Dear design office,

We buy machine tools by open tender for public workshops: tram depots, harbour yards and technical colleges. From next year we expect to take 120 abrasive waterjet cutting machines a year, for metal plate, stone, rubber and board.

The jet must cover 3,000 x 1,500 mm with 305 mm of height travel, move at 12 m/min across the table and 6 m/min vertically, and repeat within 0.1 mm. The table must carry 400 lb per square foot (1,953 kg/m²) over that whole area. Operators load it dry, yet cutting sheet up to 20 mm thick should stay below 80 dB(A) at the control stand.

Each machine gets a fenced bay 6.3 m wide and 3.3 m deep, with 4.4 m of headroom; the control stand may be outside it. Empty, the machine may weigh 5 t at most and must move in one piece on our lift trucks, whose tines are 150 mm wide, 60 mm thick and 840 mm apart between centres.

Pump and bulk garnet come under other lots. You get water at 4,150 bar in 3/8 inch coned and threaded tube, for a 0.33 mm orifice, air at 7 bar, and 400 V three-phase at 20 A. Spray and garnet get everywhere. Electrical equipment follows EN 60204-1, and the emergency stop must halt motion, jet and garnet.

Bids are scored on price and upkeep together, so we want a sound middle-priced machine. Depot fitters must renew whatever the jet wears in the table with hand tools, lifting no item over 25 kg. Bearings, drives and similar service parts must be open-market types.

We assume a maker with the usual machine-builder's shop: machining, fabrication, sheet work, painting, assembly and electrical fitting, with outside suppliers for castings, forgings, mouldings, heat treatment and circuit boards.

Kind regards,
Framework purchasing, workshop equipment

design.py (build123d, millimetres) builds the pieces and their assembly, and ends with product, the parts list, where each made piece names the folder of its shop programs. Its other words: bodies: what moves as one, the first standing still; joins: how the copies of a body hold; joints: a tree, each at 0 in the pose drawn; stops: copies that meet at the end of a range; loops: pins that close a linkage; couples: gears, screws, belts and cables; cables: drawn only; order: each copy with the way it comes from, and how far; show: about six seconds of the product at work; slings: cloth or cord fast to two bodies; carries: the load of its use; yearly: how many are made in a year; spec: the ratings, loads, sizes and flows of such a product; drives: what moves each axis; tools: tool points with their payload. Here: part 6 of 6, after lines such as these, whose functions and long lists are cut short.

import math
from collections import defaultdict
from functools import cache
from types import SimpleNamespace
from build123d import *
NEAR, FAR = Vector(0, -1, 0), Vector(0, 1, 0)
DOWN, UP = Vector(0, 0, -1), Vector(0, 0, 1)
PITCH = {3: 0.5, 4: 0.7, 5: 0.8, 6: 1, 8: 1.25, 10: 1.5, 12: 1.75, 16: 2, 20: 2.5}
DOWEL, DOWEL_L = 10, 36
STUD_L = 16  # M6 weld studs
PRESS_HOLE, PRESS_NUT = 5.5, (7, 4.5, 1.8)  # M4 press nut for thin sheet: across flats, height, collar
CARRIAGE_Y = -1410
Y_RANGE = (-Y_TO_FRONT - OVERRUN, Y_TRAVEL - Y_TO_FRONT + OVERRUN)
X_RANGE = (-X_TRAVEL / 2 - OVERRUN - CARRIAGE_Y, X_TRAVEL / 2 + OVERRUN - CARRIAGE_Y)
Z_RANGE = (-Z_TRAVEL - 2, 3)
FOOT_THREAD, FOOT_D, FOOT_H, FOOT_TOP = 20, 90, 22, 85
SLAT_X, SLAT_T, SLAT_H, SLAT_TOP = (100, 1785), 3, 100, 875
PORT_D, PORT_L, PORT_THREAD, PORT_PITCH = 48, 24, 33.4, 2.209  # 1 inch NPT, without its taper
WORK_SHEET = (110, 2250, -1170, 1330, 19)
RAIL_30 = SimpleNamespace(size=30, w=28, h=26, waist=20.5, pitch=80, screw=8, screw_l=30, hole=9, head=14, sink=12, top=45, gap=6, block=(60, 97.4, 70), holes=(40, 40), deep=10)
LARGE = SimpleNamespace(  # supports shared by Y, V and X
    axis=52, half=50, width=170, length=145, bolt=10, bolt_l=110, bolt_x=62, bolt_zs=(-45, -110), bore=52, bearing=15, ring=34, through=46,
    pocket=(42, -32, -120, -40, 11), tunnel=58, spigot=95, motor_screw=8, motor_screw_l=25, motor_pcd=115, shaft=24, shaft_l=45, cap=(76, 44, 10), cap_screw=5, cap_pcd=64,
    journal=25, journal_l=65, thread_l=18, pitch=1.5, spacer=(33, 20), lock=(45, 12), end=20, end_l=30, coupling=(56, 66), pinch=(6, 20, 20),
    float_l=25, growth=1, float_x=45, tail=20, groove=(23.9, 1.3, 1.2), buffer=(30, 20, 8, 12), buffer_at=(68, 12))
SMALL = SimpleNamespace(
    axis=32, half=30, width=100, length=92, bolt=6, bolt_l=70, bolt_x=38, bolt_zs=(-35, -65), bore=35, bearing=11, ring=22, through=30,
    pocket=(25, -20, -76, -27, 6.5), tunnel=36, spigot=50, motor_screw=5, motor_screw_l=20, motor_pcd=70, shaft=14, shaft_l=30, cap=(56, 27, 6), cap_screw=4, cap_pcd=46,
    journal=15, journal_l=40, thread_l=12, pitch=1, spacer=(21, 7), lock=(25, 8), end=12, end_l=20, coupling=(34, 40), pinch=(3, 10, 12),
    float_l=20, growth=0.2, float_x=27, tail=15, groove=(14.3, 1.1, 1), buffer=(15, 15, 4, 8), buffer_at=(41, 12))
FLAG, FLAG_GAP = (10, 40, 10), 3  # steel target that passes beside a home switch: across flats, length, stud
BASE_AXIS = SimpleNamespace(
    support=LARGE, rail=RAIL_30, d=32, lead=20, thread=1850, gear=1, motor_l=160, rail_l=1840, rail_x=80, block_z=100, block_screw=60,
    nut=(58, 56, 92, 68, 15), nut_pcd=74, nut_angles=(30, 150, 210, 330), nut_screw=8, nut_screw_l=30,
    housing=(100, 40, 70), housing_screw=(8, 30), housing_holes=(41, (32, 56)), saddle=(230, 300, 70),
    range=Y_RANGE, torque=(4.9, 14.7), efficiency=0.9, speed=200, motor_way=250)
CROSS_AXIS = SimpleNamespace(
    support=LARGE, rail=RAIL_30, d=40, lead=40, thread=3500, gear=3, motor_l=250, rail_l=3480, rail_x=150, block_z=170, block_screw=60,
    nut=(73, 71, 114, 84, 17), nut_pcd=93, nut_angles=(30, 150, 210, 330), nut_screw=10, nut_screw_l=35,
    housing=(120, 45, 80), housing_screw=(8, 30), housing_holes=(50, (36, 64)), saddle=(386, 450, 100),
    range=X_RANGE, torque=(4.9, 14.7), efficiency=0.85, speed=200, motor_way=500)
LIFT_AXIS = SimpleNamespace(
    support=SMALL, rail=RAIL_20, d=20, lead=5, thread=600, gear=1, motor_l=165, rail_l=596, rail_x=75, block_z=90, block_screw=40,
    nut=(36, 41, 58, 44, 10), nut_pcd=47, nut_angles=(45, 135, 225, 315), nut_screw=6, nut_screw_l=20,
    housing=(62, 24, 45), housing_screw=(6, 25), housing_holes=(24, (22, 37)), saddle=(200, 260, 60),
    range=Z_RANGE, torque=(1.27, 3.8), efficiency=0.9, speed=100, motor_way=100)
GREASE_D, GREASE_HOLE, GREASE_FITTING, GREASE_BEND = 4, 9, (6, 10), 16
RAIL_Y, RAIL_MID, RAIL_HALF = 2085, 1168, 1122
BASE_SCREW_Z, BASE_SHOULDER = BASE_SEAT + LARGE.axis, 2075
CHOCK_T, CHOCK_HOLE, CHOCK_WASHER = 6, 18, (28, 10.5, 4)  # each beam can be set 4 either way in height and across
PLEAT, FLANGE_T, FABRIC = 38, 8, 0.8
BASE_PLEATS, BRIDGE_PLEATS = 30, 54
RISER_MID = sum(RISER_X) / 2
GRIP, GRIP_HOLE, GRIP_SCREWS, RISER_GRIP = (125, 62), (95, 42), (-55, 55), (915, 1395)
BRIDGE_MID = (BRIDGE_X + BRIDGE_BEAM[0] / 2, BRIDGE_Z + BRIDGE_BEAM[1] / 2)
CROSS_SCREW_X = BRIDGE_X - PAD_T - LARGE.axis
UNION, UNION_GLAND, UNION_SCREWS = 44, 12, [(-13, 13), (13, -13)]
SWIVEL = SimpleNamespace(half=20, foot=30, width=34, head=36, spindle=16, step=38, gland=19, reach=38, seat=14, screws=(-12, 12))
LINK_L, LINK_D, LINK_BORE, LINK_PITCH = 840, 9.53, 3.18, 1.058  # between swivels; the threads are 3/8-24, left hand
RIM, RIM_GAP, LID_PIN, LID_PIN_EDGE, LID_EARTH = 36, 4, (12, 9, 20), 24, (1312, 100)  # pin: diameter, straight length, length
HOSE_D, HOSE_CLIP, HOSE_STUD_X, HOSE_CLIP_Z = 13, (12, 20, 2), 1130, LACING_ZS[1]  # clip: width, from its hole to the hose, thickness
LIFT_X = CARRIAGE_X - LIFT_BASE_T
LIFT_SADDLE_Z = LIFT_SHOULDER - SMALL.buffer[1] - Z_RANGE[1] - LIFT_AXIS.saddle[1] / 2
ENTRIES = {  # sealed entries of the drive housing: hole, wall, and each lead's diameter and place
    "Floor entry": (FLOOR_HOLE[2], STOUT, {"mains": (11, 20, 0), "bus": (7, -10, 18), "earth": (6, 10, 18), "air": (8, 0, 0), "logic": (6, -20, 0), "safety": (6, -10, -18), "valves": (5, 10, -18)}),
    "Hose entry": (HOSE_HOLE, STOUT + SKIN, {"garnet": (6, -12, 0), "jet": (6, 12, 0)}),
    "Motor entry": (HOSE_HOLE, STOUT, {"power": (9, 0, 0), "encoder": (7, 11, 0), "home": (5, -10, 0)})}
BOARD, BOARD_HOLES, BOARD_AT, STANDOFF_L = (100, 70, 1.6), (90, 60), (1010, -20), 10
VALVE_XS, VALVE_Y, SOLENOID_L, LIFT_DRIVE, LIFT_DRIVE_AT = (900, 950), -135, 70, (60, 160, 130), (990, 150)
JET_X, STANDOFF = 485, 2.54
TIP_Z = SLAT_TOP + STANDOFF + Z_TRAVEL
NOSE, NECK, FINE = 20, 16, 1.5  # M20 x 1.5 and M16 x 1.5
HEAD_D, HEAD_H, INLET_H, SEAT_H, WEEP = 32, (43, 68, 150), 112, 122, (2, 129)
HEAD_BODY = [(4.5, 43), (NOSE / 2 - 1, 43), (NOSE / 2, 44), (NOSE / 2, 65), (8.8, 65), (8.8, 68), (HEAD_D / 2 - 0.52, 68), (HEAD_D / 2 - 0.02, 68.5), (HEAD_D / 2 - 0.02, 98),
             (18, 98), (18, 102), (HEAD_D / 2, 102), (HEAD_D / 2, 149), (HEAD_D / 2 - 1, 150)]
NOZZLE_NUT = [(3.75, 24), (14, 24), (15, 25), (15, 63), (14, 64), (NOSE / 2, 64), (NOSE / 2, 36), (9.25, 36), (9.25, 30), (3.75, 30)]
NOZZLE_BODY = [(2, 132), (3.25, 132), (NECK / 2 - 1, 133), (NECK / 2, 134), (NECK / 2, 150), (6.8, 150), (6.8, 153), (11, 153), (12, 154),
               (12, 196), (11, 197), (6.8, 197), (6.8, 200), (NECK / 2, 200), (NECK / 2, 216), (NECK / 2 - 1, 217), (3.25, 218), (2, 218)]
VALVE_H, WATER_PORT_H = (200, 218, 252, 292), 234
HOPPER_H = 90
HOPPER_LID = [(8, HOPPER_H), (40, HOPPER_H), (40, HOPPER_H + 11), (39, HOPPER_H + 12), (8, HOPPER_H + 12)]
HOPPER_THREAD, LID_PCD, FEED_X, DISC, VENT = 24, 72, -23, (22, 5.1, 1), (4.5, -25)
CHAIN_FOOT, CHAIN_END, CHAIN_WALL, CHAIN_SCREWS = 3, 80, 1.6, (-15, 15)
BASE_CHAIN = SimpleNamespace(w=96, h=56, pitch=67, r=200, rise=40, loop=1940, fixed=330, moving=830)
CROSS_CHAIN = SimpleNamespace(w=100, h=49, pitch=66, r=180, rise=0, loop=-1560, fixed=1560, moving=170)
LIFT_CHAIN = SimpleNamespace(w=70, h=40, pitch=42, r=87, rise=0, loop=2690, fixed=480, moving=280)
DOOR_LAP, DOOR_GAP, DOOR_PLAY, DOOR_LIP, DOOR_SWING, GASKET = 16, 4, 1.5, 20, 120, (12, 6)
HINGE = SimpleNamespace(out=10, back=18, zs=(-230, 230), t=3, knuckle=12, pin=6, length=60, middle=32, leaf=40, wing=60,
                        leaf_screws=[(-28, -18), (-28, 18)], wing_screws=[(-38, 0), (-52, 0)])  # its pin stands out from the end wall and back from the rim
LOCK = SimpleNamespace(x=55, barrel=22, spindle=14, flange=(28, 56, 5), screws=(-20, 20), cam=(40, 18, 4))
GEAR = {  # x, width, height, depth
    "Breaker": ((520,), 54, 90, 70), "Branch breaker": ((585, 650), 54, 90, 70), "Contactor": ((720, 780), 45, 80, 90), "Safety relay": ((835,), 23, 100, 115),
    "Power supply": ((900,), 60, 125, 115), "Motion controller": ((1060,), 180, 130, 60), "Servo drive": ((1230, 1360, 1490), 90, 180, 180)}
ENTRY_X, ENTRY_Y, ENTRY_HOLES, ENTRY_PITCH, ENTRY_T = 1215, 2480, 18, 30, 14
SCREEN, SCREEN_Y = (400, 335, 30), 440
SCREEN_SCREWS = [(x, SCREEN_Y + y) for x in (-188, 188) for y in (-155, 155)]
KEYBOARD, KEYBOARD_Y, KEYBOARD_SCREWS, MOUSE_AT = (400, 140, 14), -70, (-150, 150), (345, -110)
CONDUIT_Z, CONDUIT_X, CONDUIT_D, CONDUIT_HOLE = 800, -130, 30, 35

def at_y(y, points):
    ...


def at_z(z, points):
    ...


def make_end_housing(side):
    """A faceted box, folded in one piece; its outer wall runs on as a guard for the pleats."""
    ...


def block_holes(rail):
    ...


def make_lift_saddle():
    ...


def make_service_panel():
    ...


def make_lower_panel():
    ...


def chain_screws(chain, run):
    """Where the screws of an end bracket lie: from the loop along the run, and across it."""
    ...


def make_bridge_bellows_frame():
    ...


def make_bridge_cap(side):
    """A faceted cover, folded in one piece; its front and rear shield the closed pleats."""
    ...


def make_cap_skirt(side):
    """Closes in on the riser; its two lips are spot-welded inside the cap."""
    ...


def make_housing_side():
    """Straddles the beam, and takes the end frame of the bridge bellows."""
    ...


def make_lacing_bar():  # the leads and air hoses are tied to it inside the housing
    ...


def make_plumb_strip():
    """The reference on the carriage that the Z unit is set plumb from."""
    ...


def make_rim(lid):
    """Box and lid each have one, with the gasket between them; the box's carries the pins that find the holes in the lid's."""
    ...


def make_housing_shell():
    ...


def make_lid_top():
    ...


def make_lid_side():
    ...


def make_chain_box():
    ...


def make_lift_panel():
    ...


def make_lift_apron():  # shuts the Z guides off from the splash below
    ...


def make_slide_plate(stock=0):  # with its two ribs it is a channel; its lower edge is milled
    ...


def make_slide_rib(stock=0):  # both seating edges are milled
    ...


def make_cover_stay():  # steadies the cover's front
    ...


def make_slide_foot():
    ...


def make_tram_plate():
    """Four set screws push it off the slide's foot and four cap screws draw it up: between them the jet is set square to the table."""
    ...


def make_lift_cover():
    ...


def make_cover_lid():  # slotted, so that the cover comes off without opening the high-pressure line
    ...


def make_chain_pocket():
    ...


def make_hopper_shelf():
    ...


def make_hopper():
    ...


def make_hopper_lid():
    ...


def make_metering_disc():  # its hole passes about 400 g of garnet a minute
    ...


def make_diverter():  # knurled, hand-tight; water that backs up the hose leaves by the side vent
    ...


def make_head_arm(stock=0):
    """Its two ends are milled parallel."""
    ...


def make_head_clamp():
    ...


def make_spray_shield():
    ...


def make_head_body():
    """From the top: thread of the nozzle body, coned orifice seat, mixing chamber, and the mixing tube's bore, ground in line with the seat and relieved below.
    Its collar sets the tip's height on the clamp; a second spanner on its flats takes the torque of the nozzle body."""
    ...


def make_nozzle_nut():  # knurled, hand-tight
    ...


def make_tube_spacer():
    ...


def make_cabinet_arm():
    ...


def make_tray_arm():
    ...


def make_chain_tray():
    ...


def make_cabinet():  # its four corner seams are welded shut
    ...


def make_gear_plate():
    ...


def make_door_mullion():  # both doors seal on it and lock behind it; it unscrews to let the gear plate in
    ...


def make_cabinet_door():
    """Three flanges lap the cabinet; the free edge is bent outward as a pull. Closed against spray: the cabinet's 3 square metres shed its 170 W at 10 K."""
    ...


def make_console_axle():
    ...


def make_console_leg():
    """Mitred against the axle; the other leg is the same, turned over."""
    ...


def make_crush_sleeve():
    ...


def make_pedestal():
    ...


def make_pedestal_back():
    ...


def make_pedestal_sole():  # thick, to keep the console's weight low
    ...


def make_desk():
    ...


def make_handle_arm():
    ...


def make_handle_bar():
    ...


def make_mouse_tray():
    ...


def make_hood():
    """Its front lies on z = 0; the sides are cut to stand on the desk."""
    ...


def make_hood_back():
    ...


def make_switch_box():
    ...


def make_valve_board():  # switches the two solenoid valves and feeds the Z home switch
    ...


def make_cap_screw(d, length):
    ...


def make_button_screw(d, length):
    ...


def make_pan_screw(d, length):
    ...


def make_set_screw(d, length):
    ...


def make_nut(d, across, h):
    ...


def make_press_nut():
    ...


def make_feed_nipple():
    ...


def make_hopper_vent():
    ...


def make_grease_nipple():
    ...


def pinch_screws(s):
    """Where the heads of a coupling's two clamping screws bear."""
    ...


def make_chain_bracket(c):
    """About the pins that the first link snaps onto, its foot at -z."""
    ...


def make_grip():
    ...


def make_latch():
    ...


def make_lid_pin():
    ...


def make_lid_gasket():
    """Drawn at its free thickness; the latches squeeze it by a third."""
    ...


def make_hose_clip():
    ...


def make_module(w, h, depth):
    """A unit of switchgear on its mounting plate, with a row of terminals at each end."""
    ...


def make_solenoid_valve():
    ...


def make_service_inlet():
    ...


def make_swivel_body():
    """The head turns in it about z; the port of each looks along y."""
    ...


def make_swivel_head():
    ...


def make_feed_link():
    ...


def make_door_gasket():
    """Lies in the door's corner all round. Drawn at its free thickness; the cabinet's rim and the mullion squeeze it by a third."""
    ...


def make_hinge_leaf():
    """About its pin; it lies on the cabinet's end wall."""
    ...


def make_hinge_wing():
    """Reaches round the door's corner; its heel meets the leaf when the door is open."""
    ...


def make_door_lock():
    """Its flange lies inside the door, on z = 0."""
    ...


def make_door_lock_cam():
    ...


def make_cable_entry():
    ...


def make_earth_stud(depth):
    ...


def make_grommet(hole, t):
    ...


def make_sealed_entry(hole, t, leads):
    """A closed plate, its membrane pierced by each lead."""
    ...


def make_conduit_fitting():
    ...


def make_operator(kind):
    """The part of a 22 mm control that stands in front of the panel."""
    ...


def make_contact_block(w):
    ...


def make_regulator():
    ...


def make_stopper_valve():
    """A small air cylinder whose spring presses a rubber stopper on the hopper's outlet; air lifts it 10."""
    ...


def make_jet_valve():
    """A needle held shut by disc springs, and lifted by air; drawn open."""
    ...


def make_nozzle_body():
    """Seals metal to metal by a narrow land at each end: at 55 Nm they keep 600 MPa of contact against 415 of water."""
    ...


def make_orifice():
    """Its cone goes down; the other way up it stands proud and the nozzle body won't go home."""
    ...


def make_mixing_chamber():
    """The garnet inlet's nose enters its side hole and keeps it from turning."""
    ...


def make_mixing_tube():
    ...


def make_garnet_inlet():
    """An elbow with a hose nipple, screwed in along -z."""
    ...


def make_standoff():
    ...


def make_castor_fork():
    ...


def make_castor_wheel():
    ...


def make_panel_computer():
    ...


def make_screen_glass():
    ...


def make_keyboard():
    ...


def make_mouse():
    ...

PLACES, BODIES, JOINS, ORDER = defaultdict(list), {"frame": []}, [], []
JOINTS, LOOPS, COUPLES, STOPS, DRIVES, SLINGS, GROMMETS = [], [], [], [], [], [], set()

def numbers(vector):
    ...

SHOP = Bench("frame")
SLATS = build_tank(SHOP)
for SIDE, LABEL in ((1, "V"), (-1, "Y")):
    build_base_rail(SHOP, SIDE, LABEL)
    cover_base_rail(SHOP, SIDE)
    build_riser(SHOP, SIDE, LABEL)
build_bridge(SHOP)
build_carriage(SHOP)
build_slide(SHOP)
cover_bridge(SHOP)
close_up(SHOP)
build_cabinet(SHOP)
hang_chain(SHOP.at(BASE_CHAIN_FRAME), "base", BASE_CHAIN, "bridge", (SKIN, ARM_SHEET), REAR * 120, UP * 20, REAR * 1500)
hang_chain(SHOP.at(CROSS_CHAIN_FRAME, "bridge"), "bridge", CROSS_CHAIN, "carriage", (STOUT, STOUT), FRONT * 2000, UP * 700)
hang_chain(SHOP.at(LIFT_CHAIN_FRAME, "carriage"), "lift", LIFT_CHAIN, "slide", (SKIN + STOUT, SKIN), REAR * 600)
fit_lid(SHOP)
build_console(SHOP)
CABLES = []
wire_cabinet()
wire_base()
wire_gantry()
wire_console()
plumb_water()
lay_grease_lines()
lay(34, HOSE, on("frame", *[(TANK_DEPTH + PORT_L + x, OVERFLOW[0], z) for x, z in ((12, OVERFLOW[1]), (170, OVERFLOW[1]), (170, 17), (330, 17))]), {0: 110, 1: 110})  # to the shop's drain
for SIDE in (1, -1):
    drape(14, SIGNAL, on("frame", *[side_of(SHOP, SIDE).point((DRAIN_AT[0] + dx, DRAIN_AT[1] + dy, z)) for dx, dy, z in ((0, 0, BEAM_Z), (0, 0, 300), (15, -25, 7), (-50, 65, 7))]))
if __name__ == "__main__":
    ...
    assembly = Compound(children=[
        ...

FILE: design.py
        *[place * make_lift_saddle() for place in PLACES["Lift saddle"]],  # Lift saddle
        *[place * make_lift_panel() for place in PLACES["Lift panel"]],  # Lift panel
        *[place * make_lift_apron() for place in PLACES["Lift apron"]],  # Lift apron
        *[place * make_plumb_strip() for place in PLACES["Plumb strip"]],  # Plumb strip
        *[place * make_housing_shell() for place in PLACES["Housing shell"]],  # Housing shell
        *[place * make_press_nut() for place in PLACES["Press nut"]],  # Press nut
        *[place * make_housing_side() for place in PLACES["Housing side"]],  # Housing side
        *[place * make_chain_box() for place in PLACES["Chain box"]],  # Chain box
        *[place * make_rim(False) for place in PLACES["Housing rim"]],  # Housing rim
        *[place * make_hose_clip() for place in PLACES["Hose clip"]],  # Hose clip
        *[place * make_lid_pin() for place in PLACES["Lid pin"]],  # Lid pin
        *[place * make_lid_gasket() for place in PLACES["Lid gasket"]],  # Lid gasket
        *[place * make_lacing_bar() for place in PLACES["Lacing bar"]],  # Lacing bar
        *[place * make_sealed_entry(*ENTRIES["Hose entry"]) for place in PLACES["Hose entry"]],  # Hose entry
        *[place * make_sealed_entry(*ENTRIES["Motor entry"]) for place in PLACES["Motor entry"]],  # Motor entry
        *[place * make_standoff() for place in PLACES["Standoff"]],  # Standoff
        *[place * make_valve_board() for place in PLACES["Valve board"]],  # Valve board
        *[place * make_solenoid_valve() for place in PLACES["Solenoid valve"]],  # Solenoid valve
        *[place * make_module(*LIFT_DRIVE) for place in PLACES["Lift servo drive"]],  # Lift servo drive
        *[place * make_slide_foot() for place in PLACES["Slide foot"]],  # Slide foot
        *[place * make_head_arm() for place in PLACES["Head arm"]],  # Head arm
        *[place * make_slide_plate() for place in PLACES["Slide plate"]],  # Slide plate
        *[place * make_slide_rib() for place in PLACES["Slide rib"]],  # Slide rib
        *[place * make_tram_plate() for place in PLACES["Tram plate"]],  # Tram plate
        *[place * make_cover_stay() for place in PLACES["Cover stay"]],  # Cover stay
        *[place * make_head_body() for place in PLACES["Head body"]],  # Head body
        *[place * make_mixing_chamber() for place in PLACES["Mixing chamber"]],  # Mixing chamber
        *[place * make_orifice() for place in PLACES["Orifice"]],  # Orifice
        *[place * make_nozzle_body() for place in PLACES["Nozzle body"]],  # Nozzle body
        *[place * make_jet_valve() for place in PLACES["Jet valve"]],  # Jet valve
        *[place * make_garnet_inlet() for place in PLACES["Garnet inlet"]],  # Garnet inlet
        *[place * make_mixing_tube() for place in PLACES["Mixing tube"]],  # Mixing tube
        *[place * make_tube_spacer() for place in PLACES["Tube spacer"]],  # Tube spacer
        *[place * make_nozzle_nut() for place in PLACES["Nozzle nut"]],  # Nozzle nut
        *[place * make_head_clamp() for place in PLACES["Head clamp"]],  # Head clamp
        *[place * make_spray_shield() for place in PLACES["Spray shield"]],  # Spray shield
        *[place * make_lift_cover() for place in PLACES["Lift cover"]],  # Lift cover
        *[place * make_cover_lid() for place in PLACES["Cover lid"]],  # Cover lid
        *[place * make_chain_pocket() for place in PLACES["Chain pocket"]],  # Chain pocket
        *[place * make_hopper_shelf() for place in PLACES["Hopper shelf"]],  # Hopper shelf
        *[place * make_grommet(50, 2) for place in PLACES["Grommet 50x2"]],  # Grommet 50x2
        *[place * make_regulator() for place in PLACES["Regulator"]],  # Regulator
        *[place * make_grease_nipple() for place in PLACES["Grease nipple"]],  # Grease nipple
        *[place * make_hopper() for place in PLACES["Hopper"]],  # Hopper
        *[place * make_hopper_lid() for place in PLACES["Hopper lid"]],  # Hopper lid
        *[place * make_feed_nipple() for place in PLACES["Feed nipple"]],  # Feed nipple
        *[place * make_hopper_vent() for place in PLACES["Hopper vent"]],  # Hopper vent
        *[place * make_stopper_valve() for place in PLACES["Stopper valve"]],  # Stopper valve
        *[place * make_diverter() for place in PLACES["Diverter"]],  # Diverter
        *[place * make_metering_disc() for place in PLACES["Metering disc"]],  # Metering disc
        *[place * make_bridge_bellows_frame() for place in PLACES["Bridge bellows frame"]],  # Bridge bellows frame
        *[place * make_end_housing(1) for place in PLACES["Left end housing"]],  # Left end housing
        *[place * make_end_housing(-1) for place in PLACES["Right end housing"]],  # Right end housing
        *[place * make_service_panel() for place in PLACES["Service panel"]],  # Service panel
        *[place * make_grip() for place in PLACES["Grip"]],  # Grip
        *[place * make_lower_panel() for place in PLACES["Lower panel"]],  # Lower panel
        *[place * make_bridge_cap(1) for place in PLACES["Far bridge cap"]],  # Far bridge cap
        *[place * make_cap_skirt(1) for place in PLACES["Far cap skirt"]],  # Far cap skirt
        *[place * make_bridge_cap(-1) for place in PLACES["Near bridge cap"]],  # Near bridge cap
        *[place * make_cap_skirt(-1) for place in PLACES["Near cap skirt"]],  # Near cap skirt
        *[place * make_cabinet_arm() for place in PLACES["Cabinet arm"]],  # Cabinet arm
        *[place * make_tray_arm() for place in PLACES["Tray arm"]],  # Tray arm
        *[place * make_chain_tray() for place in PLACES["Chain tray"]],  # Chain tray
        *[place * make_cabinet() for place in PLACES["Cabinet"]],  # Cabinet
        *[place * make_swivel_body() for place in PLACES["Swivel body"]],  # Swivel body
        *[place * make_swivel_head() for place in PLACES["Swivel head"]],  # Swivel head
        *[place * make_feed_link() for place in PLACES["Feed link"]],  # Feed link
        *[place * make_gear_plate() for place in PLACES["Gear plate"]],  # Gear plate
        *[place * make_module(*GEAR["Breaker"][1:]) for place in PLACES["Breaker"]],  # Breaker
        *[place * make_module(*GEAR["Branch breaker"][1:]) for place in PLACES["Branch breaker"]],  # Branch breaker
        *[place * make_module(*GEAR["Contactor"][1:]) for place in PLACES["Contactor"]],  # Contactor
        *[place * make_module(*GEAR["Safety relay"][1:]) for place in PLACES["Safety relay"]],  # Safety relay
        *[place * make_module(*GEAR["Power supply"][1:]) for place in PLACES["Power supply"]],  # Power supply
        *[place * make_module(*GEAR["Motion controller"][1:]) for place in PLACES["Motion controller"]],  # Motion controller
        *[place * make_module(*GEAR["Servo drive"][1:]) for place in PLACES["Servo drive"]],  # Servo drive
        *[place * make_operator("main") for place in PLACES["Main switch handle"]],  # Main switch handle
        *[place * make_contact_block(48) for place in PLACES["Main switch"]],  # Main switch
        *[place * make_service_inlet() for place in PLACES["Service inlet"]],  # Service inlet
        *[place * make_conduit_fitting() for place in PLACES["Conduit fitting"]],  # Conduit fitting
        *[place * make_cable_entry() for place in PLACES["Cable entry"]],  # Cable entry
        *[place * make_earth_stud(6) for place in PLACES["Earth stud"]],  # Earth stud
        *[place * make_cabinet_door() for place in PLACES["Cabinet door"]],  # Cabinet door
        *[place * make_door_gasket() for place in PLACES["Door gasket"]],  # Door gasket
        *[place * make_door_mullion() for place in PLACES["Door mullion"]],  # Door mullion
        *[place * make_hinge_leaf() for place in PLACES["Hinge leaf"]],  # Hinge leaf
        *[place * make_hinge_wing() for place in PLACES["Hinge wing"]],  # Hinge wing
        *[place * make_door_lock() for place in PLACES["Door lock"]],  # Door lock
        *[place * make_door_lock_cam() for place in PLACES["Door lock cam"]],  # Door lock cam
        *[place * make_chain_bracket(BASE_CHAIN) for place in PLACES["Base chain bracket"]],  # Base chain bracket
        *[place * make_chain_bracket(CROSS_CHAIN) for place in PLACES["Bridge chain bracket"]],  # Bridge chain bracket
        *[place * make_chain_bracket(LIFT_CHAIN) for place in PLACES["Lift chain bracket"]],  # Lift chain bracket
        *[place * make_sealed_entry(*ENTRIES["Floor entry"]) for place in PLACES["Floor entry"]],  # Floor entry
        *[place * make_lid_top() for place in PLACES["Lid top"]],  # Lid top
        *[place * make_lid_side() for place in PLACES["Lid side"]],  # Lid side
        *[place * make_rim(True) for place in PLACES["Lid rim"]],  # Lid rim
        *[place * make_latch() for place in PLACES["Latch"]],  # Latch
        *[place * make_pedestal() for place in PLACES["Pedestal"]],  # Pedestal
        *[place * make_pedestal_sole() for place in PLACES["Pedestal sole"]],  # Pedestal sole
        *[place * make_pedestal_back() for place in PLACES["Pedestal back"]],  # Pedestal back
        *[place * make_desk() for place in PLACES["Desk"]],  # Desk
        *[place * make_hood() for place in PLACES["Hood"]],  # Hood
        *[place * make_switch_box() for place in PLACES["Switch box"]],  # Switch box
        *[place * make_grommet(15, 2) for place in PLACES["Grommet 15x2"]],  # Grommet 15x2
        *[place * make_operator("button") for place in PLACES["Push button"]],  # Push button
        *[place * make_contact_block(30) for place in PLACES["Contact block"]],  # Contact block
        *[place * make_operator("stop") for place in PLACES["Stop button"]],  # Stop button
        *[place * make_operator("key") for place in PLACES["Key switch"]],  # Key switch
        *[place * make_panel_computer() for place in PLACES["Panel computer"]],  # Panel computer
        *[place * make_screen_glass() for place in PLACES["Touch screen"]],  # Touch screen
        *[place * make_hood_back() for place in PLACES["Hood back"]],  # Hood back
        *[place * make_keyboard() for place in PLACES["Keyboard"]],  # Keyboard
        *[place * make_handle_bar() for place in PLACES["Handle bar"]],  # Handle bar
        *[place * make_handle_arm() for place in PLACES["Handle arm"]],  # Handle arm
        *[place * make_mouse_tray() for place in PLACES["Mouse tray"]],  # Mouse tray
        *[place * make_mouse() for place in PLACES["Mouse"]],  # Mouse
        *[place * make_console_axle() for place in PLACES["Console axle"]],  # Console axle
        *[place * make_console_leg() for place in PLACES["Console leg"]],  # Console leg
        *[place * make_crush_sleeve() for place in PLACES["Crush sleeve"]],  # Crush sleeve
        *[place * make_castor_fork() for place in PLACES["Castor fork"]],  # Castor fork
        *[place * make_castor_wheel() for place in PLACES["Castor wheel"]],  # Castor wheel
        *[place * make_nut(10, 16, 8.4) for place in PLACES["Nut M10"]],  # Nut M10
        *[place * make_button_screw(4, 8) for place in PLACES["Button screw M4x8"]],  # Button screw M4x8
        *[place * make_button_screw(4, 10) for place in PLACES["Button screw M4x10"]],  # Button screw M4x10
        *[place * make_button_screw(5, 8) for place in PLACES["Button screw M5x8"]],  # Button screw M5x8
        *[place * make_button_screw(5, 10) for place in PLACES["Button screw M5x10"]],  # Button screw M5x10
        *[place * make_button_screw(5, 12) for place in PLACES["Button screw M5x12"]],  # Button screw M5x12
        *[place * make_button_screw(6, 10) for place in PLACES["Button screw M6x10"]],  # Button screw M6x10
        *[place * make_button_screw(6, 12) for place in PLACES["Button screw M6x12"]],  # Button screw M6x12
        *[place * make_button_screw(6, 16) for place in PLACES["Button screw M6x16"]],  # Button screw M6x16
        *[place * make_button_screw(6, 20) for place in PLACES["Button screw M6x20"]],  # Button screw M6x20
        *[place * make_cap_screw(3, 10) for place in PLACES["Cap screw M3x10"]],  # Cap screw M3x10
        *[place * make_cap_screw(4, 16) for place in PLACES["Cap screw M4x16"]],  # Cap screw M4x16
        *[place * make_cap_screw(4, 20) for place in PLACES["Cap screw M4x20"]],  # Cap screw M4x20
        *[place * make_cap_screw(5, 16) for place in PLACES["Cap screw M5x16"]],  # Cap screw M5x16
        *[place * make_cap_screw(5, 20) for place in PLACES["Cap screw M5x20"]],  # Cap screw M5x20
        *[place * make_cap_screw(5, 40) for place in PLACES["Cap screw M5x40"]],  # Cap screw M5x40
        *[place * make_cap_screw(6, 16) for place in PLACES["Cap screw M6x16"]],  # Cap screw M6x16
        *[place * make_cap_screw(6, 20) for place in PLACES["Cap screw M6x20"]],  # Cap screw M6x20
        *[place * make_cap_screw(6, 25) for place in PLACES["Cap screw M6x25"]],  # Cap screw M6x25
        *[place * make_cap_screw(6, 30) for place in PLACES["Cap screw M6x30"]],  # Cap screw M6x30
        *[place * make_cap_screw(6, 35) for place in PLACES["Cap screw M6x35"]],  # Cap screw M6x35
        *[place * make_cap_screw(6, 40) for place in PLACES["Cap screw M6x40"]],  # Cap screw M6x40
        *[place * make_cap_screw(6, 55) for place in PLACES["Cap screw M6x55"]],  # Cap screw M6x55
        *[place * make_cap_screw(6, 70) for place in PLACES["Cap screw M6x70"]],  # Cap screw M6x70
        *[place * make_cap_screw(8, 16) for place in PLACES["Cap screw M8x16"]],  # Cap screw M8x16
        *[place * make_cap_screw(8, 20) for place in PLACES["Cap screw M8x20"]],  # Cap screw M8x20
        *[place * make_cap_screw(8, 25) for place in PLACES["Cap screw M8x25"]],  # Cap screw M8x25
        *[place * make_cap_screw(8, 30) for place in PLACES["Cap screw M8x30"]],  # Cap screw M8x30
        *[place * make_cap_screw(8, 35) for place in PLACES["Cap screw M8x35"]],  # Cap screw M8x35
        *[place * make_cap_screw(8, 60) for place in PLACES["Cap screw M8x60"]],  # Cap screw M8x60
        *[place * make_cap_screw(10, 20) for place in PLACES["Cap screw M10x20"]],  # Cap screw M10x20
        *[place * make_cap_screw(10, 30) for place in PLACES["Cap screw M10x30"]],  # Cap screw M10x30
        *[place * make_cap_screw(10, 35) for place in PLACES["Cap screw M10x35"]],  # Cap screw M10x35
        *[place * make_cap_screw(10, 40) for place in PLACES["Cap screw M10x40"]],  # Cap screw M10x40
        *[place * make_cap_screw(10, 45) for place in PLACES["Cap screw M10x45"]],  # Cap screw M10x45
        *[place * make_cap_screw(10, 110) for place in PLACES["Cap screw M10x110"]],  # Cap screw M10x110
        *[place * make_cap_screw(12, 35) for place in PLACES["Cap screw M12x35"]],  # Cap screw M12x35
        *[place * make_cap_screw(12, 40) for place in PLACES["Cap screw M12x40"]],  # Cap screw M12x40
        *[place * make_pan_screw(3, 6) for place in PLACES["Pan screw M3x6"]],  # Pan screw M3x6
        *[place * make_pan_screw(4, 6) for place in PLACES["Pan screw M4x6"]],  # Pan screw M4x6
        *[place * make_pan_screw(4, 8) for place in PLACES["Pan screw M4x8"]],  # Pan screw M4x8
        *[place * make_pan_screw(4, 10) for place in PLACES["Pan screw M4x10"]],  # Pan screw M4x10
        *[place * make_pan_screw(4, 20) for place in PLACES["Pan screw M4x20"]],  # Pan screw M4x20
        *[place * make_set_screw(6, 20) for place in PLACES["Set screw M6x20"]],  # Set screw M6x20
        *[place * make_set_screw(12, 30) for place in PLACES["Set screw M12x30"]],  # Set screw M12x30
    ])


# ---------------------------------------------------------------- product

STEEL, SHEET, ALLOY, STAINLESS = "mild steel S235", "steel DC01", "aluminium 6061-T6", "stainless steel 304"
TANK_GREY, DARK_GREY, LIGHT_GREY, WHITE, TEAL = "#b4b3ab paint", "#4a5158 paint", "#c3cbd0 paint", "#e6e7e4 paint", "#00a0bd paint"
MADE = {  # material and finish: pieces
    (STEEL, TANK_GREY): ["Tank floor", "Fork tube", "Floor bearer", "Foot bearer", "Foot plate", "Front wall", "Rear wall", "Far end wall", "Near end wall", "Front rib", "End rib",
                         "Slat comb", "Slat bearer", "Rear slat bearer", "Comb shoe", "Air bell", "Bell hanger", "Hanger lug", "Weir",
                         "Wall pad", "Mounting pad", "Port socket", "Bracket foot", "Bracket top", "Bracket gusset", "Cabinet arm", "Tray arm"],
    (STEEL, DARK_GREY): ["Base beam", "Rail pad", "Rail end pad", "Motor pad", "Bearing pad", "Base end plate", "Cover post", "Bridge beam", "Bridge foot", "Bridge end plate",
                         "Riser inner plate", "Ducted inner plate", "Riser front", "Riser rear", "Ducted riser rear", "Riser deck", "Riser frame", "Riser top", "Skirt lug", "Whip bracket",
                         "Console axle", "Console leg", "Crush sleeve"],
    (SHEET, DARK_GREY): ["Left end housing", "Right end housing", "Far bridge cap", "Near bridge cap", "Far cap skirt", "Near cap skirt",
                         "Service panel", "Lower panel", "Bridge pan", "Name plate", "Mouse tray"],
    (STEEL, LIGHT_GREY): ["Cable duct", "Duct elbow", "Duct foot", "Chain arm", "Feed arm", "Pedestal sole"],
    (SHEET, LIGHT_GREY): ["Cabinet", "Cabinet door", "Door mullion", "Pedestal", "Pedestal back", "Desk", "Hood", "Hood back", "Switch box", "Lift panel"],
    (SHEET, WHITE): ["Housing shell", "Housing side", "Chain box", "Housing rim", "Lid top", "Lid side", "Lid rim"],
    ("aluminium 5052-H32", TEAL): ["Lift cover", "Cover lid", "Chain pocket", "Hopper shelf"],
    (STEEL, "#12404c paint"): ["Handle arm", "Handle bar"],
    ("galvanised steel DX51D", "zinc steel"): ["Slat", "Cable guard", "Bellows tray", "Tray stay", "Chain tray"],
    (STEEL, "zinc steel"): ["Gear plate", "Middle comb", "Lacing bar"],
    ("steel C45", "blackened steel"): ["Bearing cap", "Lift bearing cap", "Bearing spacer", "Lift bearing spacer"],
    (ALLOY, "aluminium"): ["Motor block", "Lift motor block", "Bearing block", "Lift bearing block", "Base nut housing", "Bridge nut housing", "Lift nut housing", "Base saddle", "Carriage",
                           "Lift saddle", "Lift base", "Plumb strip", "Slide plate", "Slide rib", "Slide foot", "Cover stay", "Tram plate", "Head arm", "Head clamp", "Hopper", "Hopper lid", "Diverter"],
    ("aluminium 5052-H32", "aluminium"): ["Base bellows frame", "Bridge bellows frame"],
    (STAINLESS, "stainless steel"): ["Spray shield", "Lift apron", "Metering disc", "Nozzle nut", "Tube spacer"],
    ("stainless steel 420", "stainless steel"): ["Head body"],  # below the orifice, so not under pressure; tempered at 200 C, where it doesn't pit
    ("FR4", "green plastic"): ["Valve board"],
}


def thread(male, d, start, end, pitch=None):
    return {"male": male, "d": d, "pitch": pitch or PITCH[d], "from": numbers(start), "to": numbers(end)}


def coaxial(male, d, z0, z1, pitch=None):
    return thread(male, d, (0, 0, z0), (0, 0, z1), pitch)


def tapped(d, points, way, depth):
    return [thread(False, d, p, Vector(p) + way * depth) for p in points]


def bought(what, material, finish, grams=None, threads=(), **more):
    entry = {"bought": what, "material": material, "finish": finish, **more}
    return entry | ({"grams": round(grams)} if grams else {}) | ({"threads": list(threads)} if threads else {})


PIECES = {name: {"folder": name.lower().replace(" ", "_"), "material": material, "finish": finish} for (material, finish), names in MADE.items() for name in names}
for NAME, THREADS in {
    "Head body": [coaxial(True, NOSE, HEAD_H[0], HEAD_BODY[3][1], FINE), coaxial(False, NECK, 131, HEAD_H[2], FINE)],
    "Nozzle nut": [coaxial(False, NOSE, NOZZLE_NUT[6][1], NOZZLE_NUT[5][1], FINE)],
    "Hopper lid": [coaxial(False, 2 * HOPPER_LID[0][0], HOPPER_H, HOPPER_LID[-1][1], FINE), *[thread(False, 12, (x, 0, HOPPER_H), (x, 0, HOPPER_LID[-1][1]), FINE) for x in (FEED_X, -FEED_X)]],
    "Hopper": [coaxial(True, HOPPER_THREAD, -18, -3, FINE)],
    "Diverter": [coaxial(False, HOPPER_THREAD, -19, -3, FINE)],
}.items():
    PIECES[NAME]["threads"] = THREADS

for NAME in PLACES:
    KIND, _, SIZE = NAME.partition(" screw M")
    if KIND == "Set":
        D, LENGTH = map(int, SIZE.split("x"))
        PIECES[NAME] = bought(f"hexagon socket set screw ISO 4026 M{SIZE}", "steel", "blackened steel", None, [coaxial(True, D, 0, -LENGTH)])
    elif SIZE:
        PIECES[NAME] = {"bought": {"Cap": "ISO4762", "Button": "ISO7380", "Pan": "ISO7045"}[KIND] + " M" + SIZE}
PIECES["Cap screw M10x20"] |= {"material": "stainless steel 316", "finish": "stainless steel"}  # under water, on the air bell's hangers

# Y and V each turn 71 kg cm2 of gantry and screw, eight times their rotor.
for KIND, AXIS, SERVO, SERVO_KG, RAIL_KN, RAIL_KG_M, BLOCK_G, SCREW_KG_M, NUT_G in (
    ("Base", BASE_AXIS, "AC servo motor 400 V 1.5 kW 4.9 Nm 3000 rpm with absolute encoder, 100 flange, high-inertia rotor of 8.8 kg cm2", 5.5, 38.7, 4.47, 880, 6.2, 1000),
    ("Bridge", CROSS_AXIS, "AC servo gearmotor 400 V 1.5 kW 4.9 Nm 3000 rpm with absolute encoder and 3:1 planetary gearhead, 100 flange", 7.8, 38.7, 4.47, 880, 9.5, 2200),
    ("Lift", LIFT_AXIS, "AC servo motor 400 V 400 W 1.27 Nm 3000 rpm with absolute encoder and 24 V brake, 60 flange", 1.6, 17.8, 2.21, 300, 2.3, 300),
):
    RAIL, S = AXIS.rail, AXIS.support
    GUIDE = f"profile rail and carriage {RAIL.size}, standard, {AXIS.rail_l} long, {RAIL_KN} kN, " + ("with grease fitting" if RAIL is RAIL_30 else "sealed and lubricated for life")
    BALL_SCREW = f"ball screw {AXIS.d} x {AXIS.lead}, C5, {AXIS.thread} of thread, with preloaded flanged nut, grease fitting and machined ends"
    PIECES |= {
        f"{KIND} rail": bought(GUIDE, "bearing steel", "steel", RAIL_KG_M * AXIS.rail_l),
        f"{KIND} guide block": bought(GUIDE, "bearing steel", "steel", BLOCK_G, tapped(RAIL.screw, at_y(RAIL.top, block_holes(RAIL)), NEAR, RAIL.deep)),
        f"{KIND} ball screw": bought(BALL_SCREW, "bearing steel", "steel", SCREW_KG_M * (AXIS.thread + S.journal_l),
                                     [coaxial(True, AXIS.d, 2, AXIS.thread - 2, AXIS.lead), coaxial(True, S.journal, -S.journal_l, S.thread_l - S.journal_l, S.pitch)]),
        f"{KIND} ball nut": bought(BALL_SCREW, "bearing steel", "steel", NUT_G, [coaxial(False, AXIS.d, -AXIS.nut[4], AXIS.nut[1], AXIS.lead)]),
        f"{KIND} servo": bought(SERVO, "aluminium", "black paint", 1000 * SERVO_KG),
        f"{KIND} servo shaft": bought(SERVO, "steel", "steel"),
    }

for S, PREFIX, SERIES, RING_G, NM in ((LARGE, "", "205", 65, 60), (SMALL, "Lift ", "202", 22, 10)):
    GROOVE, GROOVE_W, CLIP_T = S.groove
    PAIR = f"angular contact ball bearings 7{SERIES} B, matched pair back to back, sealed, {S.journal} x {S.bore} x {2 * S.bearing}"
    TAIL = f"deep groove ball bearing 6{SERIES}-2RS, {S.journal} x {S.bore} x {S.bearing}"
    PIECES |= {(PREFIX + name).capitalize(): entry for name, entry in {
        "thrust bearing outer ring": bought(PAIR, "bearing steel", "steel", 2.6 * RING_G),
        "thrust bearing inner ring": bought(PAIR, "bearing steel", "steel", 1.4 * RING_G),
        "tail bearing outer ring": bought(TAIL, "bearing steel", "steel", 1.3 * RING_G),
        "tail bearing inner ring": bought(TAIL, "bearing steel", "steel", 0.7 * RING_G),
        "lock nut": bought(f"precision lock nut M{S.journal} x {S.pitch}", "steel", "blackened steel", None, [coaxial(False, S.journal, 0, S.lock[1], S.pitch)]),
        "circlip": bought(f"shaft circlip DIN 471 {S.journal} x {CLIP_T}, groove {GROOVE} x {GROOVE_W}", "spring steel", "blackened steel", flexible=True),
        "coupling": bought(f"disc coupling with clamping hubs {S.coupling[0]} x {S.coupling[1]}, bores {S.end} and {S.shaft}, {NM} Nm", "aluminium", "aluminium", None,
                           tapped(S.pinch[0], [(x, -0.5, z) for x, _, z in pinch_screws(S)], NEAR, S.pinch[1] - S.pinch[0] + 1)),
        "buffer": bought(f"rubber buffer {S.buffer[0]} x {S.buffer[1]} with M{S.buffer[2]} stud", "rubber NBR", "black rubber", None, [coaxial(True, S.buffer[2], 0, -S.buffer[3])]),
    }.items()}

for HOLE, WALL in sorted(GROMMETS):
    PIECES[f"Grommet {HOLE}x{WALL}"] = bought(f"snap-in grommet for a {HOLE} mm hole in a {WALL} mm wall", "rubber EPDM", "black rubber")

for NAME, (HOLE, WALL, LEADS) in ENTRIES.items():
    PIECES[NAME] = bought(f"snap-in membrane entry plate IP65 for {len(LEADS)} leads, for a {HOLE} mm hole in a {WALL} mm wall", "rubber EPDM", "black rubber")

for NAME, PLEATS in (("base front", BASE_PLEATS), ("base rear", BASE_PLEATS), ("bridge near", BRIDGE_PLEATS), ("bridge far", BRIDGE_PLEATS)):
    PIECES["Pleated bellows, " + NAME] = bought(f"way-cover bellows, PU-coated fabric, {PLEATS} pleats {PLEAT} deep", "fabric", "#66686c fabric")

for KIND, CHAIN in (("base", BASE_CHAIN), ("bridge", CROSS_CHAIN), ("lift", LIFT_CHAIN)):
    CARRIER = f"energy chain {CHAIN.w} x {CHAIN.h}, R{CHAIN.r}, {round(CHAIN.fixed + CHAIN.moving + math.pi * CHAIN.r, -1):.0f} long, with end brackets that have steel inserts"
    PIECES[f"Energy chain, {KIND}"] = bought(CARRIER, "PA6", "black plastic", flexible=True)
    PIECES[f"{KIND.capitalize()} chain bracket"] = bought(CARRIER, "PA6", "black plastic", None, tapped(5, at_z(-CHAIN.h / 2 - CHAIN_FOOT, chain_screws(CHAIN, CHAIN_END)), UP, 9))

BEZEL, CASTOR, COMPUTER = [coaxial(True, 22, 0, -14, 1)], "swivel castor 75 x 25 with M10 x 40 stem and brake", "panel PC 17 inch with touch screen, 24 V 60 W"
PIPE = [coaxial(True, PORT_THREAD, 0, -16, PORT_PITCH)]
HIGH_SWIVEL = "high-pressure swivel joint 3/8 inch coned and threaded, 4150 bar, both ports at right angles to its axis"
GLANDS = [thread(False, LINK_D, (0, SWIVEL.seat, z), (0, SWIVEL.reach, z), LINK_PITCH) for z in (0, SWIVEL.step)]
ISOLATOR = "main switch 3-pole 400 V 25 A with lockable rotary handle, 22 mm"
CORNER_HINGE = f"screw-on corner hinge for a lapping door, {HINGE.length} long, with a stop at {DOOR_SWING} degrees"
QUARTER_TURN = "flanged quarter-turn cam lock IP65 for an 8 mm square key, with stops and detent"
PIECES |= {
    "Thin nut M20": {"bought": "ISO4035 M20"},
    "Nut M10": {"bought": "ISO4032 M10"},
    "Nut M6": {"bought": "ISO4032 M6"},
    "Press nut": bought(f"press nut M4 with knurled collar, for a {PRESS_HOLE} mm hole", "steel", "zinc steel", None, [coaxial(False, 4, -PRESS_NUT[2], PRESS_NUT[1])]),
    "Dowel": {"bought": f"ISO2338 {DOWEL}x{DOWEL_L}"},
    "Levelling foot": bought(f"levelling foot M{FOOT_THREAD}, grade 8.8, solid base {FOOT_D}, 70 kN", "steel", "zinc steel", None, [coaxial(True, FOOT_THREAD, FOOT_H + 10, FOOT_TOP)]),
    "Port plug": bought("hexagon plug 1 inch NPT, sealed with PTFE tape", "stainless steel 316", "stainless steel", None, PIPE),
    "Overflow tail": bought("hose tail 1 inch NPT", "stainless steel 316", "stainless steel", None, PIPE),
    "Bell nipple": bought("reducing hose tail 1 inch NPT for 8 mm hose", "stainless steel 316", "stainless steel", None, PIPE),
    "Level valve": bought("3/3 hand lever air valve (fill, hold, vent) with a fixed throttle for 100 l/min", "brass", "brass", 520),
    "Weld stud": bought(f"weld stud M6 x {STUD_L}", "steel", "steel", None, [coaxial(True, 6, 0, STUD_L)]),
    "Resin chock": bought("epoxy resin chocking compound, poured", "epoxy resin", "#c96a1e plastic"),
    "Chock washer": bought("hardened washer DIN 6340, {1} x {0} x {2}".format(*CHOCK_WASHER), "steel", "blackened steel"),
    "Grease manifold": bought(f"grease nipple block, 5 points, with fittings for {GREASE_D} mm line", "aluminium", "aluminium"),
    "Grease nipple": bought(f"bulkhead grease nipple M6 for {GREASE_D} mm line", "steel", "zinc steel", None, [coaxial(True, 6, 0, -12)]),
    "Lift stop": bought(f"hexagon standoff M{SMALL.buffer[2]} x {SMALL.buffer[1]}", "steel", "zinc steel", None, [coaxial(True, SMALL.buffer[2], 0, -SMALL.buffer[3])]),

    "Lid pin": bought(f"locating pin {LID_PIN[0]} x {LID_PIN[2]} with coned nose and M6 stud", "stainless steel 304", "stainless steel", None, [coaxial(True, 6, 0, -12)]),
    "Lid gasket": bought(f"closed-cell EPDM foam gasket {GASKET[0]} x {GASKET[1]}, self-adhesive", "foam", "black rubber"),
    "Hose clip": bought(f"P-clip for {HOSE_D} mm hose", "PA6", "black plastic"),
    "Work sheet": bought("MDF sheet 19 thick", "MDF", "#d9a877 paint", prop=True),
    "Home switch": bought("inductive proximity switch 24 V PNP, 8 mm range, side sensing, block housing", "PBT-GF30", "#d9a400 plastic", 30),
    "Home flag": bought(f"hexagon standoff M6 x {FLAG[1]}", "steel", "zinc steel", None, [coaxial(True, 6, 0, FLAG[2])]),
    "Grip": bought("recessed pull handle 125 x 62 with brass inserts", "PA6", "black plastic", None, tapped(4, [(x, 0, 0) for x in GRIP_SCREWS], UP, 6)),
    "Latch": bought("over-centre draw latch with keeper and key lock", "PA6-GF30", "black plastic"),
    "Standoff": bought("hexagon standoff M3 x 10, male and female", "brass", "brass", None, [coaxial(True, 3, 0, -6), coaxial(False, 3, STANDOFF_L, STANDOFF_L - 6)]),
    "Solenoid valve": bought("3/2 pneumatic solenoid valve 24 V 3 W, normally closed, push-in fittings", "aluminium", "aluminium", 170),
    "Regulator": bought("air filter regulator G1/4 with gauge and backflow check, 0.5 to 8 bar", "aluminium", "aluminium", 260, tapped(4, [(0, y, 0) for y in CHAIN_SCREWS], UP, 10)),
    "Stopper valve": bought("single-acting air cylinder ISO 6432 16 x 10, M16 x 1.5 nose, with rubber stopper", "aluminium", "aluminium", 100, [coaxial(True, 16, HOPPER_H, HOPPER_LID[-1][1], FINE)]),
    "Feed nipple": bought("hose nipple M12 x 1.5 for 9 mm bore", "stainless steel 316", "stainless steel", None, [coaxial(True, 12, 0, -12, FINE)]),
    "Hopper vent": bought("sintered breather M12 x 1.5", "brass", "brass", None, [coaxial(True, 12, 0, -12, FINE)]),
    "Jet valve": bought("waterjet on/off valve 4150 bar, normally closed, with air actuator", "stainless steel 316", "stainless steel", 1500, [coaxial(False, NECK, *VALVE_H[:2], FINE)]),
    "Nozzle body": bought("waterjet nozzle body 4150 bar, M16 x 1.5, 15-5 PH, honed and autofrettaged", "stainless steel", "stainless steel", None,
                          [coaxial(True, NECK, NOZZLE_BODY[k][1], NOZZLE_BODY[k + 2][1], FINE) for k in (2, 13)]),
    "Orifice": bought("diamond orifice 0.33 in its coned mount of 17-4 PH", "stainless steel", "stainless steel"),
    "Mixing chamber": bought("tungsten carbide mixing chamber insert 9 x 18.5", "tungsten carbide", "#77797c paint", 10),
    "Mixing tube": bought("tungsten carbide mixing tube 7.14 x 1.02 x 101.6, with collar", "tungsten carbide", "#77797c paint", 62),
    "Garnet inlet": bought("swivelling abrasive inlet elbow M8 with hose nipple", "stainless steel 316", "stainless steel", None, [coaxial(True, 8, 0, -8)]),
    "Water union": bought("high-pressure swivel elbow 1/4 inch coned and threaded, with anti-vibration glands, 4150 bar", "stainless steel 316", "stainless steel", None, tapped(6, at_z(0, UNION_SCREWS), UP, 12)),
    "Swivel body": bought(HIGH_SWIVEL, "stainless steel 316", "stainless steel", None, [GLANDS[0], *tapped(6, [(x, -SWIVEL.foot, 0) for x in SWIVEL.screws], FAR, 12)]),
    "Swivel head": bought(HIGH_SWIVEL, "stainless steel 316", "stainless steel", None, GLANDS[1:]),
    "Feed link": bought(f"high-pressure nipple, 3/8 inch cold-worked tube, {LINK_L - 2 * SWIVEL.seat} long, coned and threaded, 4150 bar", "stainless steel 316", "stainless steel", None,
                        [coaxial(True, LINK_D, a, b, LINK_PITCH) for a, b in ((SWIVEL.seat, SWIVEL.reach + 3), (LINK_L - SWIVEL.reach - 3, LINK_L - SWIVEL.seat))]),
    "Tube clamp": bought("tube clamp DIN 3015 group 1, for 6.4", "PP", "black plastic"),
    "Service inlet": bought("bulkhead manifold for air, 3/4 inch BSPT, and garnet hose", "aluminium", "aluminium"),
    "Cable entry": bought(f"cable entry frame with {ENTRY_HOLES} grommets, strain relief and gasket", "PA6", "black plastic"),
    "Earth stud": bought("earth stud M6 with toothed washer and nut", "brass", "brass", None, [coaxial(True, 6, 0, -6)]),
    "Earth bolt": bought("earth bolt M6 x 14 with toothed washers and nut", "brass", "brass", None, [coaxial(True, 6, 0, -14)]),
    "Door gasket": bought(f"closed-cell EPDM foam gasket {GASKET[0]} x {GASKET[1]}, self-adhesive", "foam", "black rubber"),
    "Hinge leaf": bought(CORNER_HINGE, "stainless steel 304", "stainless steel"),
    "Hinge wing": bought(CORNER_HINGE, "stainless steel 304", "stainless steel"),
    "Door lock": bought(QUARTER_TURN, "zinc", "chrome", None, tapped(4, [(0, y, 0) for y in LOCK.screws], DOWN, LOCK.flange[2])),
    "Door lock cam": bought(QUARTER_TURN, "steel", "zinc steel"),
    "Conduit fitting": bought(f"flanged fitting for {CONDUIT_D} mm flexible conduit", "PA6", "black plastic"),
    "Main switch handle": bought(ISOLATOR, "PA6", "black plastic", 60, BEZEL),
    "Main switch": bought(ISOLATOR, "PA6", "#55585b plastic", 130, [coaxial(False, 22, 0, -13, 1)]),
    "Push button": bought("push button head 22 mm, flush", "PA6", "#25282a plastic", 20, BEZEL),
    "Stop button": bought("emergency stop button 22 mm, 40 mm head, twist release", "PA6", "#c0281e plastic", 40, BEZEL),
    "Key switch": bought("key switch head 22 mm", "zinc", "chrome", 60, BEZEL),
    "Contact block": bought("contact block 24 V 2 A, two poles, with ring nut", "PA6", "#55585b plastic", 35, [coaxial(False, 22, 0, -13, 1)]),
    "Breaker": bought("circuit breaker 3-pole C20", "PA6", "#d8d8d2 plastic", 360),
    "Branch breaker": bought("circuit breaker 3-pole C6", "PA6", "#d8d8d2 plastic", 360),
    "Contactor": bought("contactor 3-pole 400 V 25 A, 24 V coil", "PA6", "#55585b plastic", 520),
    "Safety relay": bought("safety relay 24 V, two channels", "PA6", "#d9a400 plastic", 200),
    "Power supply": bought("power supply 400 V to 24 V 10 A", "aluminium", "aluminium", 900),
    "Motion controller": bought("four-axis EtherCAT motion controller 24 V 15 W with inputs and outputs", "steel", "#55585b paint", 1100),
    "Servo drive": bought("EtherCAT servo drive 400 V 1.5 kW, 4.7 A, 14 A peak, with safe torque off", "aluminium", "#2c2f31 paint", 2700),
    "Lift servo drive": bought("EtherCAT servo drive 400 V 400 W, 1.6 A, 4.9 A peak, with brake output and safe torque off", "aluminium", "#2c2f31 paint", 1000),
    "Castor fork": bought(CASTOR, "steel", "zinc steel", 220, [coaxial(True, 10, 10, 40)]),
    "Castor wheel": bought(CASTOR, "PA6", "#55585b plastic", 90),
    "Panel computer": bought(COMPUTER, "aluminium", "#3a3e42 paint", 5200, tapped(4, [(x, y - SCREEN_Y, 0) for x, y in SCREEN_SCREWS], UP, 10)),
    "Touch screen": bought(COMPUTER, "glass", "black plastic", 700),
    "Keyboard": bought("sealed industrial keyboard with brass inserts, USB", "ABS", "#25282a plastic", 750, tapped(4, [(x, 0, 0) for x in KEYBOARD_SCREWS], UP, 8)),
    "Mouse": bought("sealed mouse, USB", "ABS", "black plastic", 110),
}

TIP = (JET_X, CARRIAGE_Y, TIP_Z)
CUTTING_Z = SLAT_TOP + WORK_SHEET[4] + STANDOFF - TIP_Z

product = {
    "name": "Abrasive waterjet",
    "yearly": 120,
    "pieces": PIECES,
    "bodies": BODIES,
    "joins": JOINS,
    "joints": [
        {"name": "Y", "type": "slide", "on": "frame", "moves": "bridge", "at": [RISER_MID, -RAIL_Y, BASE_SCREW_Z], "axis": [1, 0, 0], "range": list(Y_RANGE)},
        {"name": "X", "type": "slide", "on": "bridge", "moves": "carriage", "at": [CROSS_SCREW_X, CARRIAGE_Y, BRIDGE_MID[1]], "axis": [0, 1, 0], "range": list(X_RANGE)},
        {"name": "Z", "type": "slide", "on": "carriage", "moves": "slide", "at": [LIFT_X - SMALL.axis, CARRIAGE_Y, LIFT_SADDLE_Z], "axis": [0, 0, 1], "range": list(Z_RANGE)},
        *JOINTS,
    ],
    "loops": LOOPS,
    "stops": STOPS,
    "couples": COUPLES,
    "drives": DRIVES,
    "slings": SLINGS,
    "tools": [{"on": "Mixing tube-1", "at": numbers(TIP), "payload_kg": 0}],  # it carries only its head; the jet pushes back with 50 N
    "cables": CABLES,
    "order": ORDER,
    "carries": [{"on": SLATS, "newtons": 86300}],  # 1953 kg a square metre over the work area
    "show": [
        {"move": {"X": 600, "Y": 100}, "seconds": 1},
        {"move": {"Z": round(CUTTING_Z, 1)}, "seconds": 0.8},
        {"move": {"X": 2400}, "seconds": 1.3},
        {"move": {"Y": 1000}, "seconds": 0.8},
        {"move": {"X": 600}, "seconds": 1.3},
        {"move": {"Y": 100}, "seconds": 0.8},
        {"move": {"Z": 0}, "seconds": 0.6},
        {"move": {"X": 0, "Y": 0}, "seconds": 0.8},
    ],
    "spec": {
        "grams": 4180000,
        "volts": 400,
        "watts": 5200,
        "flows": [{"of": "water", "bar": 4150, "in": [JET_X, CARRIAGE_Y + 30, TIP_Z + WATER_PORT_H], "out": [JET_X, CARRIAGE_Y, TIP_Z + 2], "bore": 0.33}],
    },
}
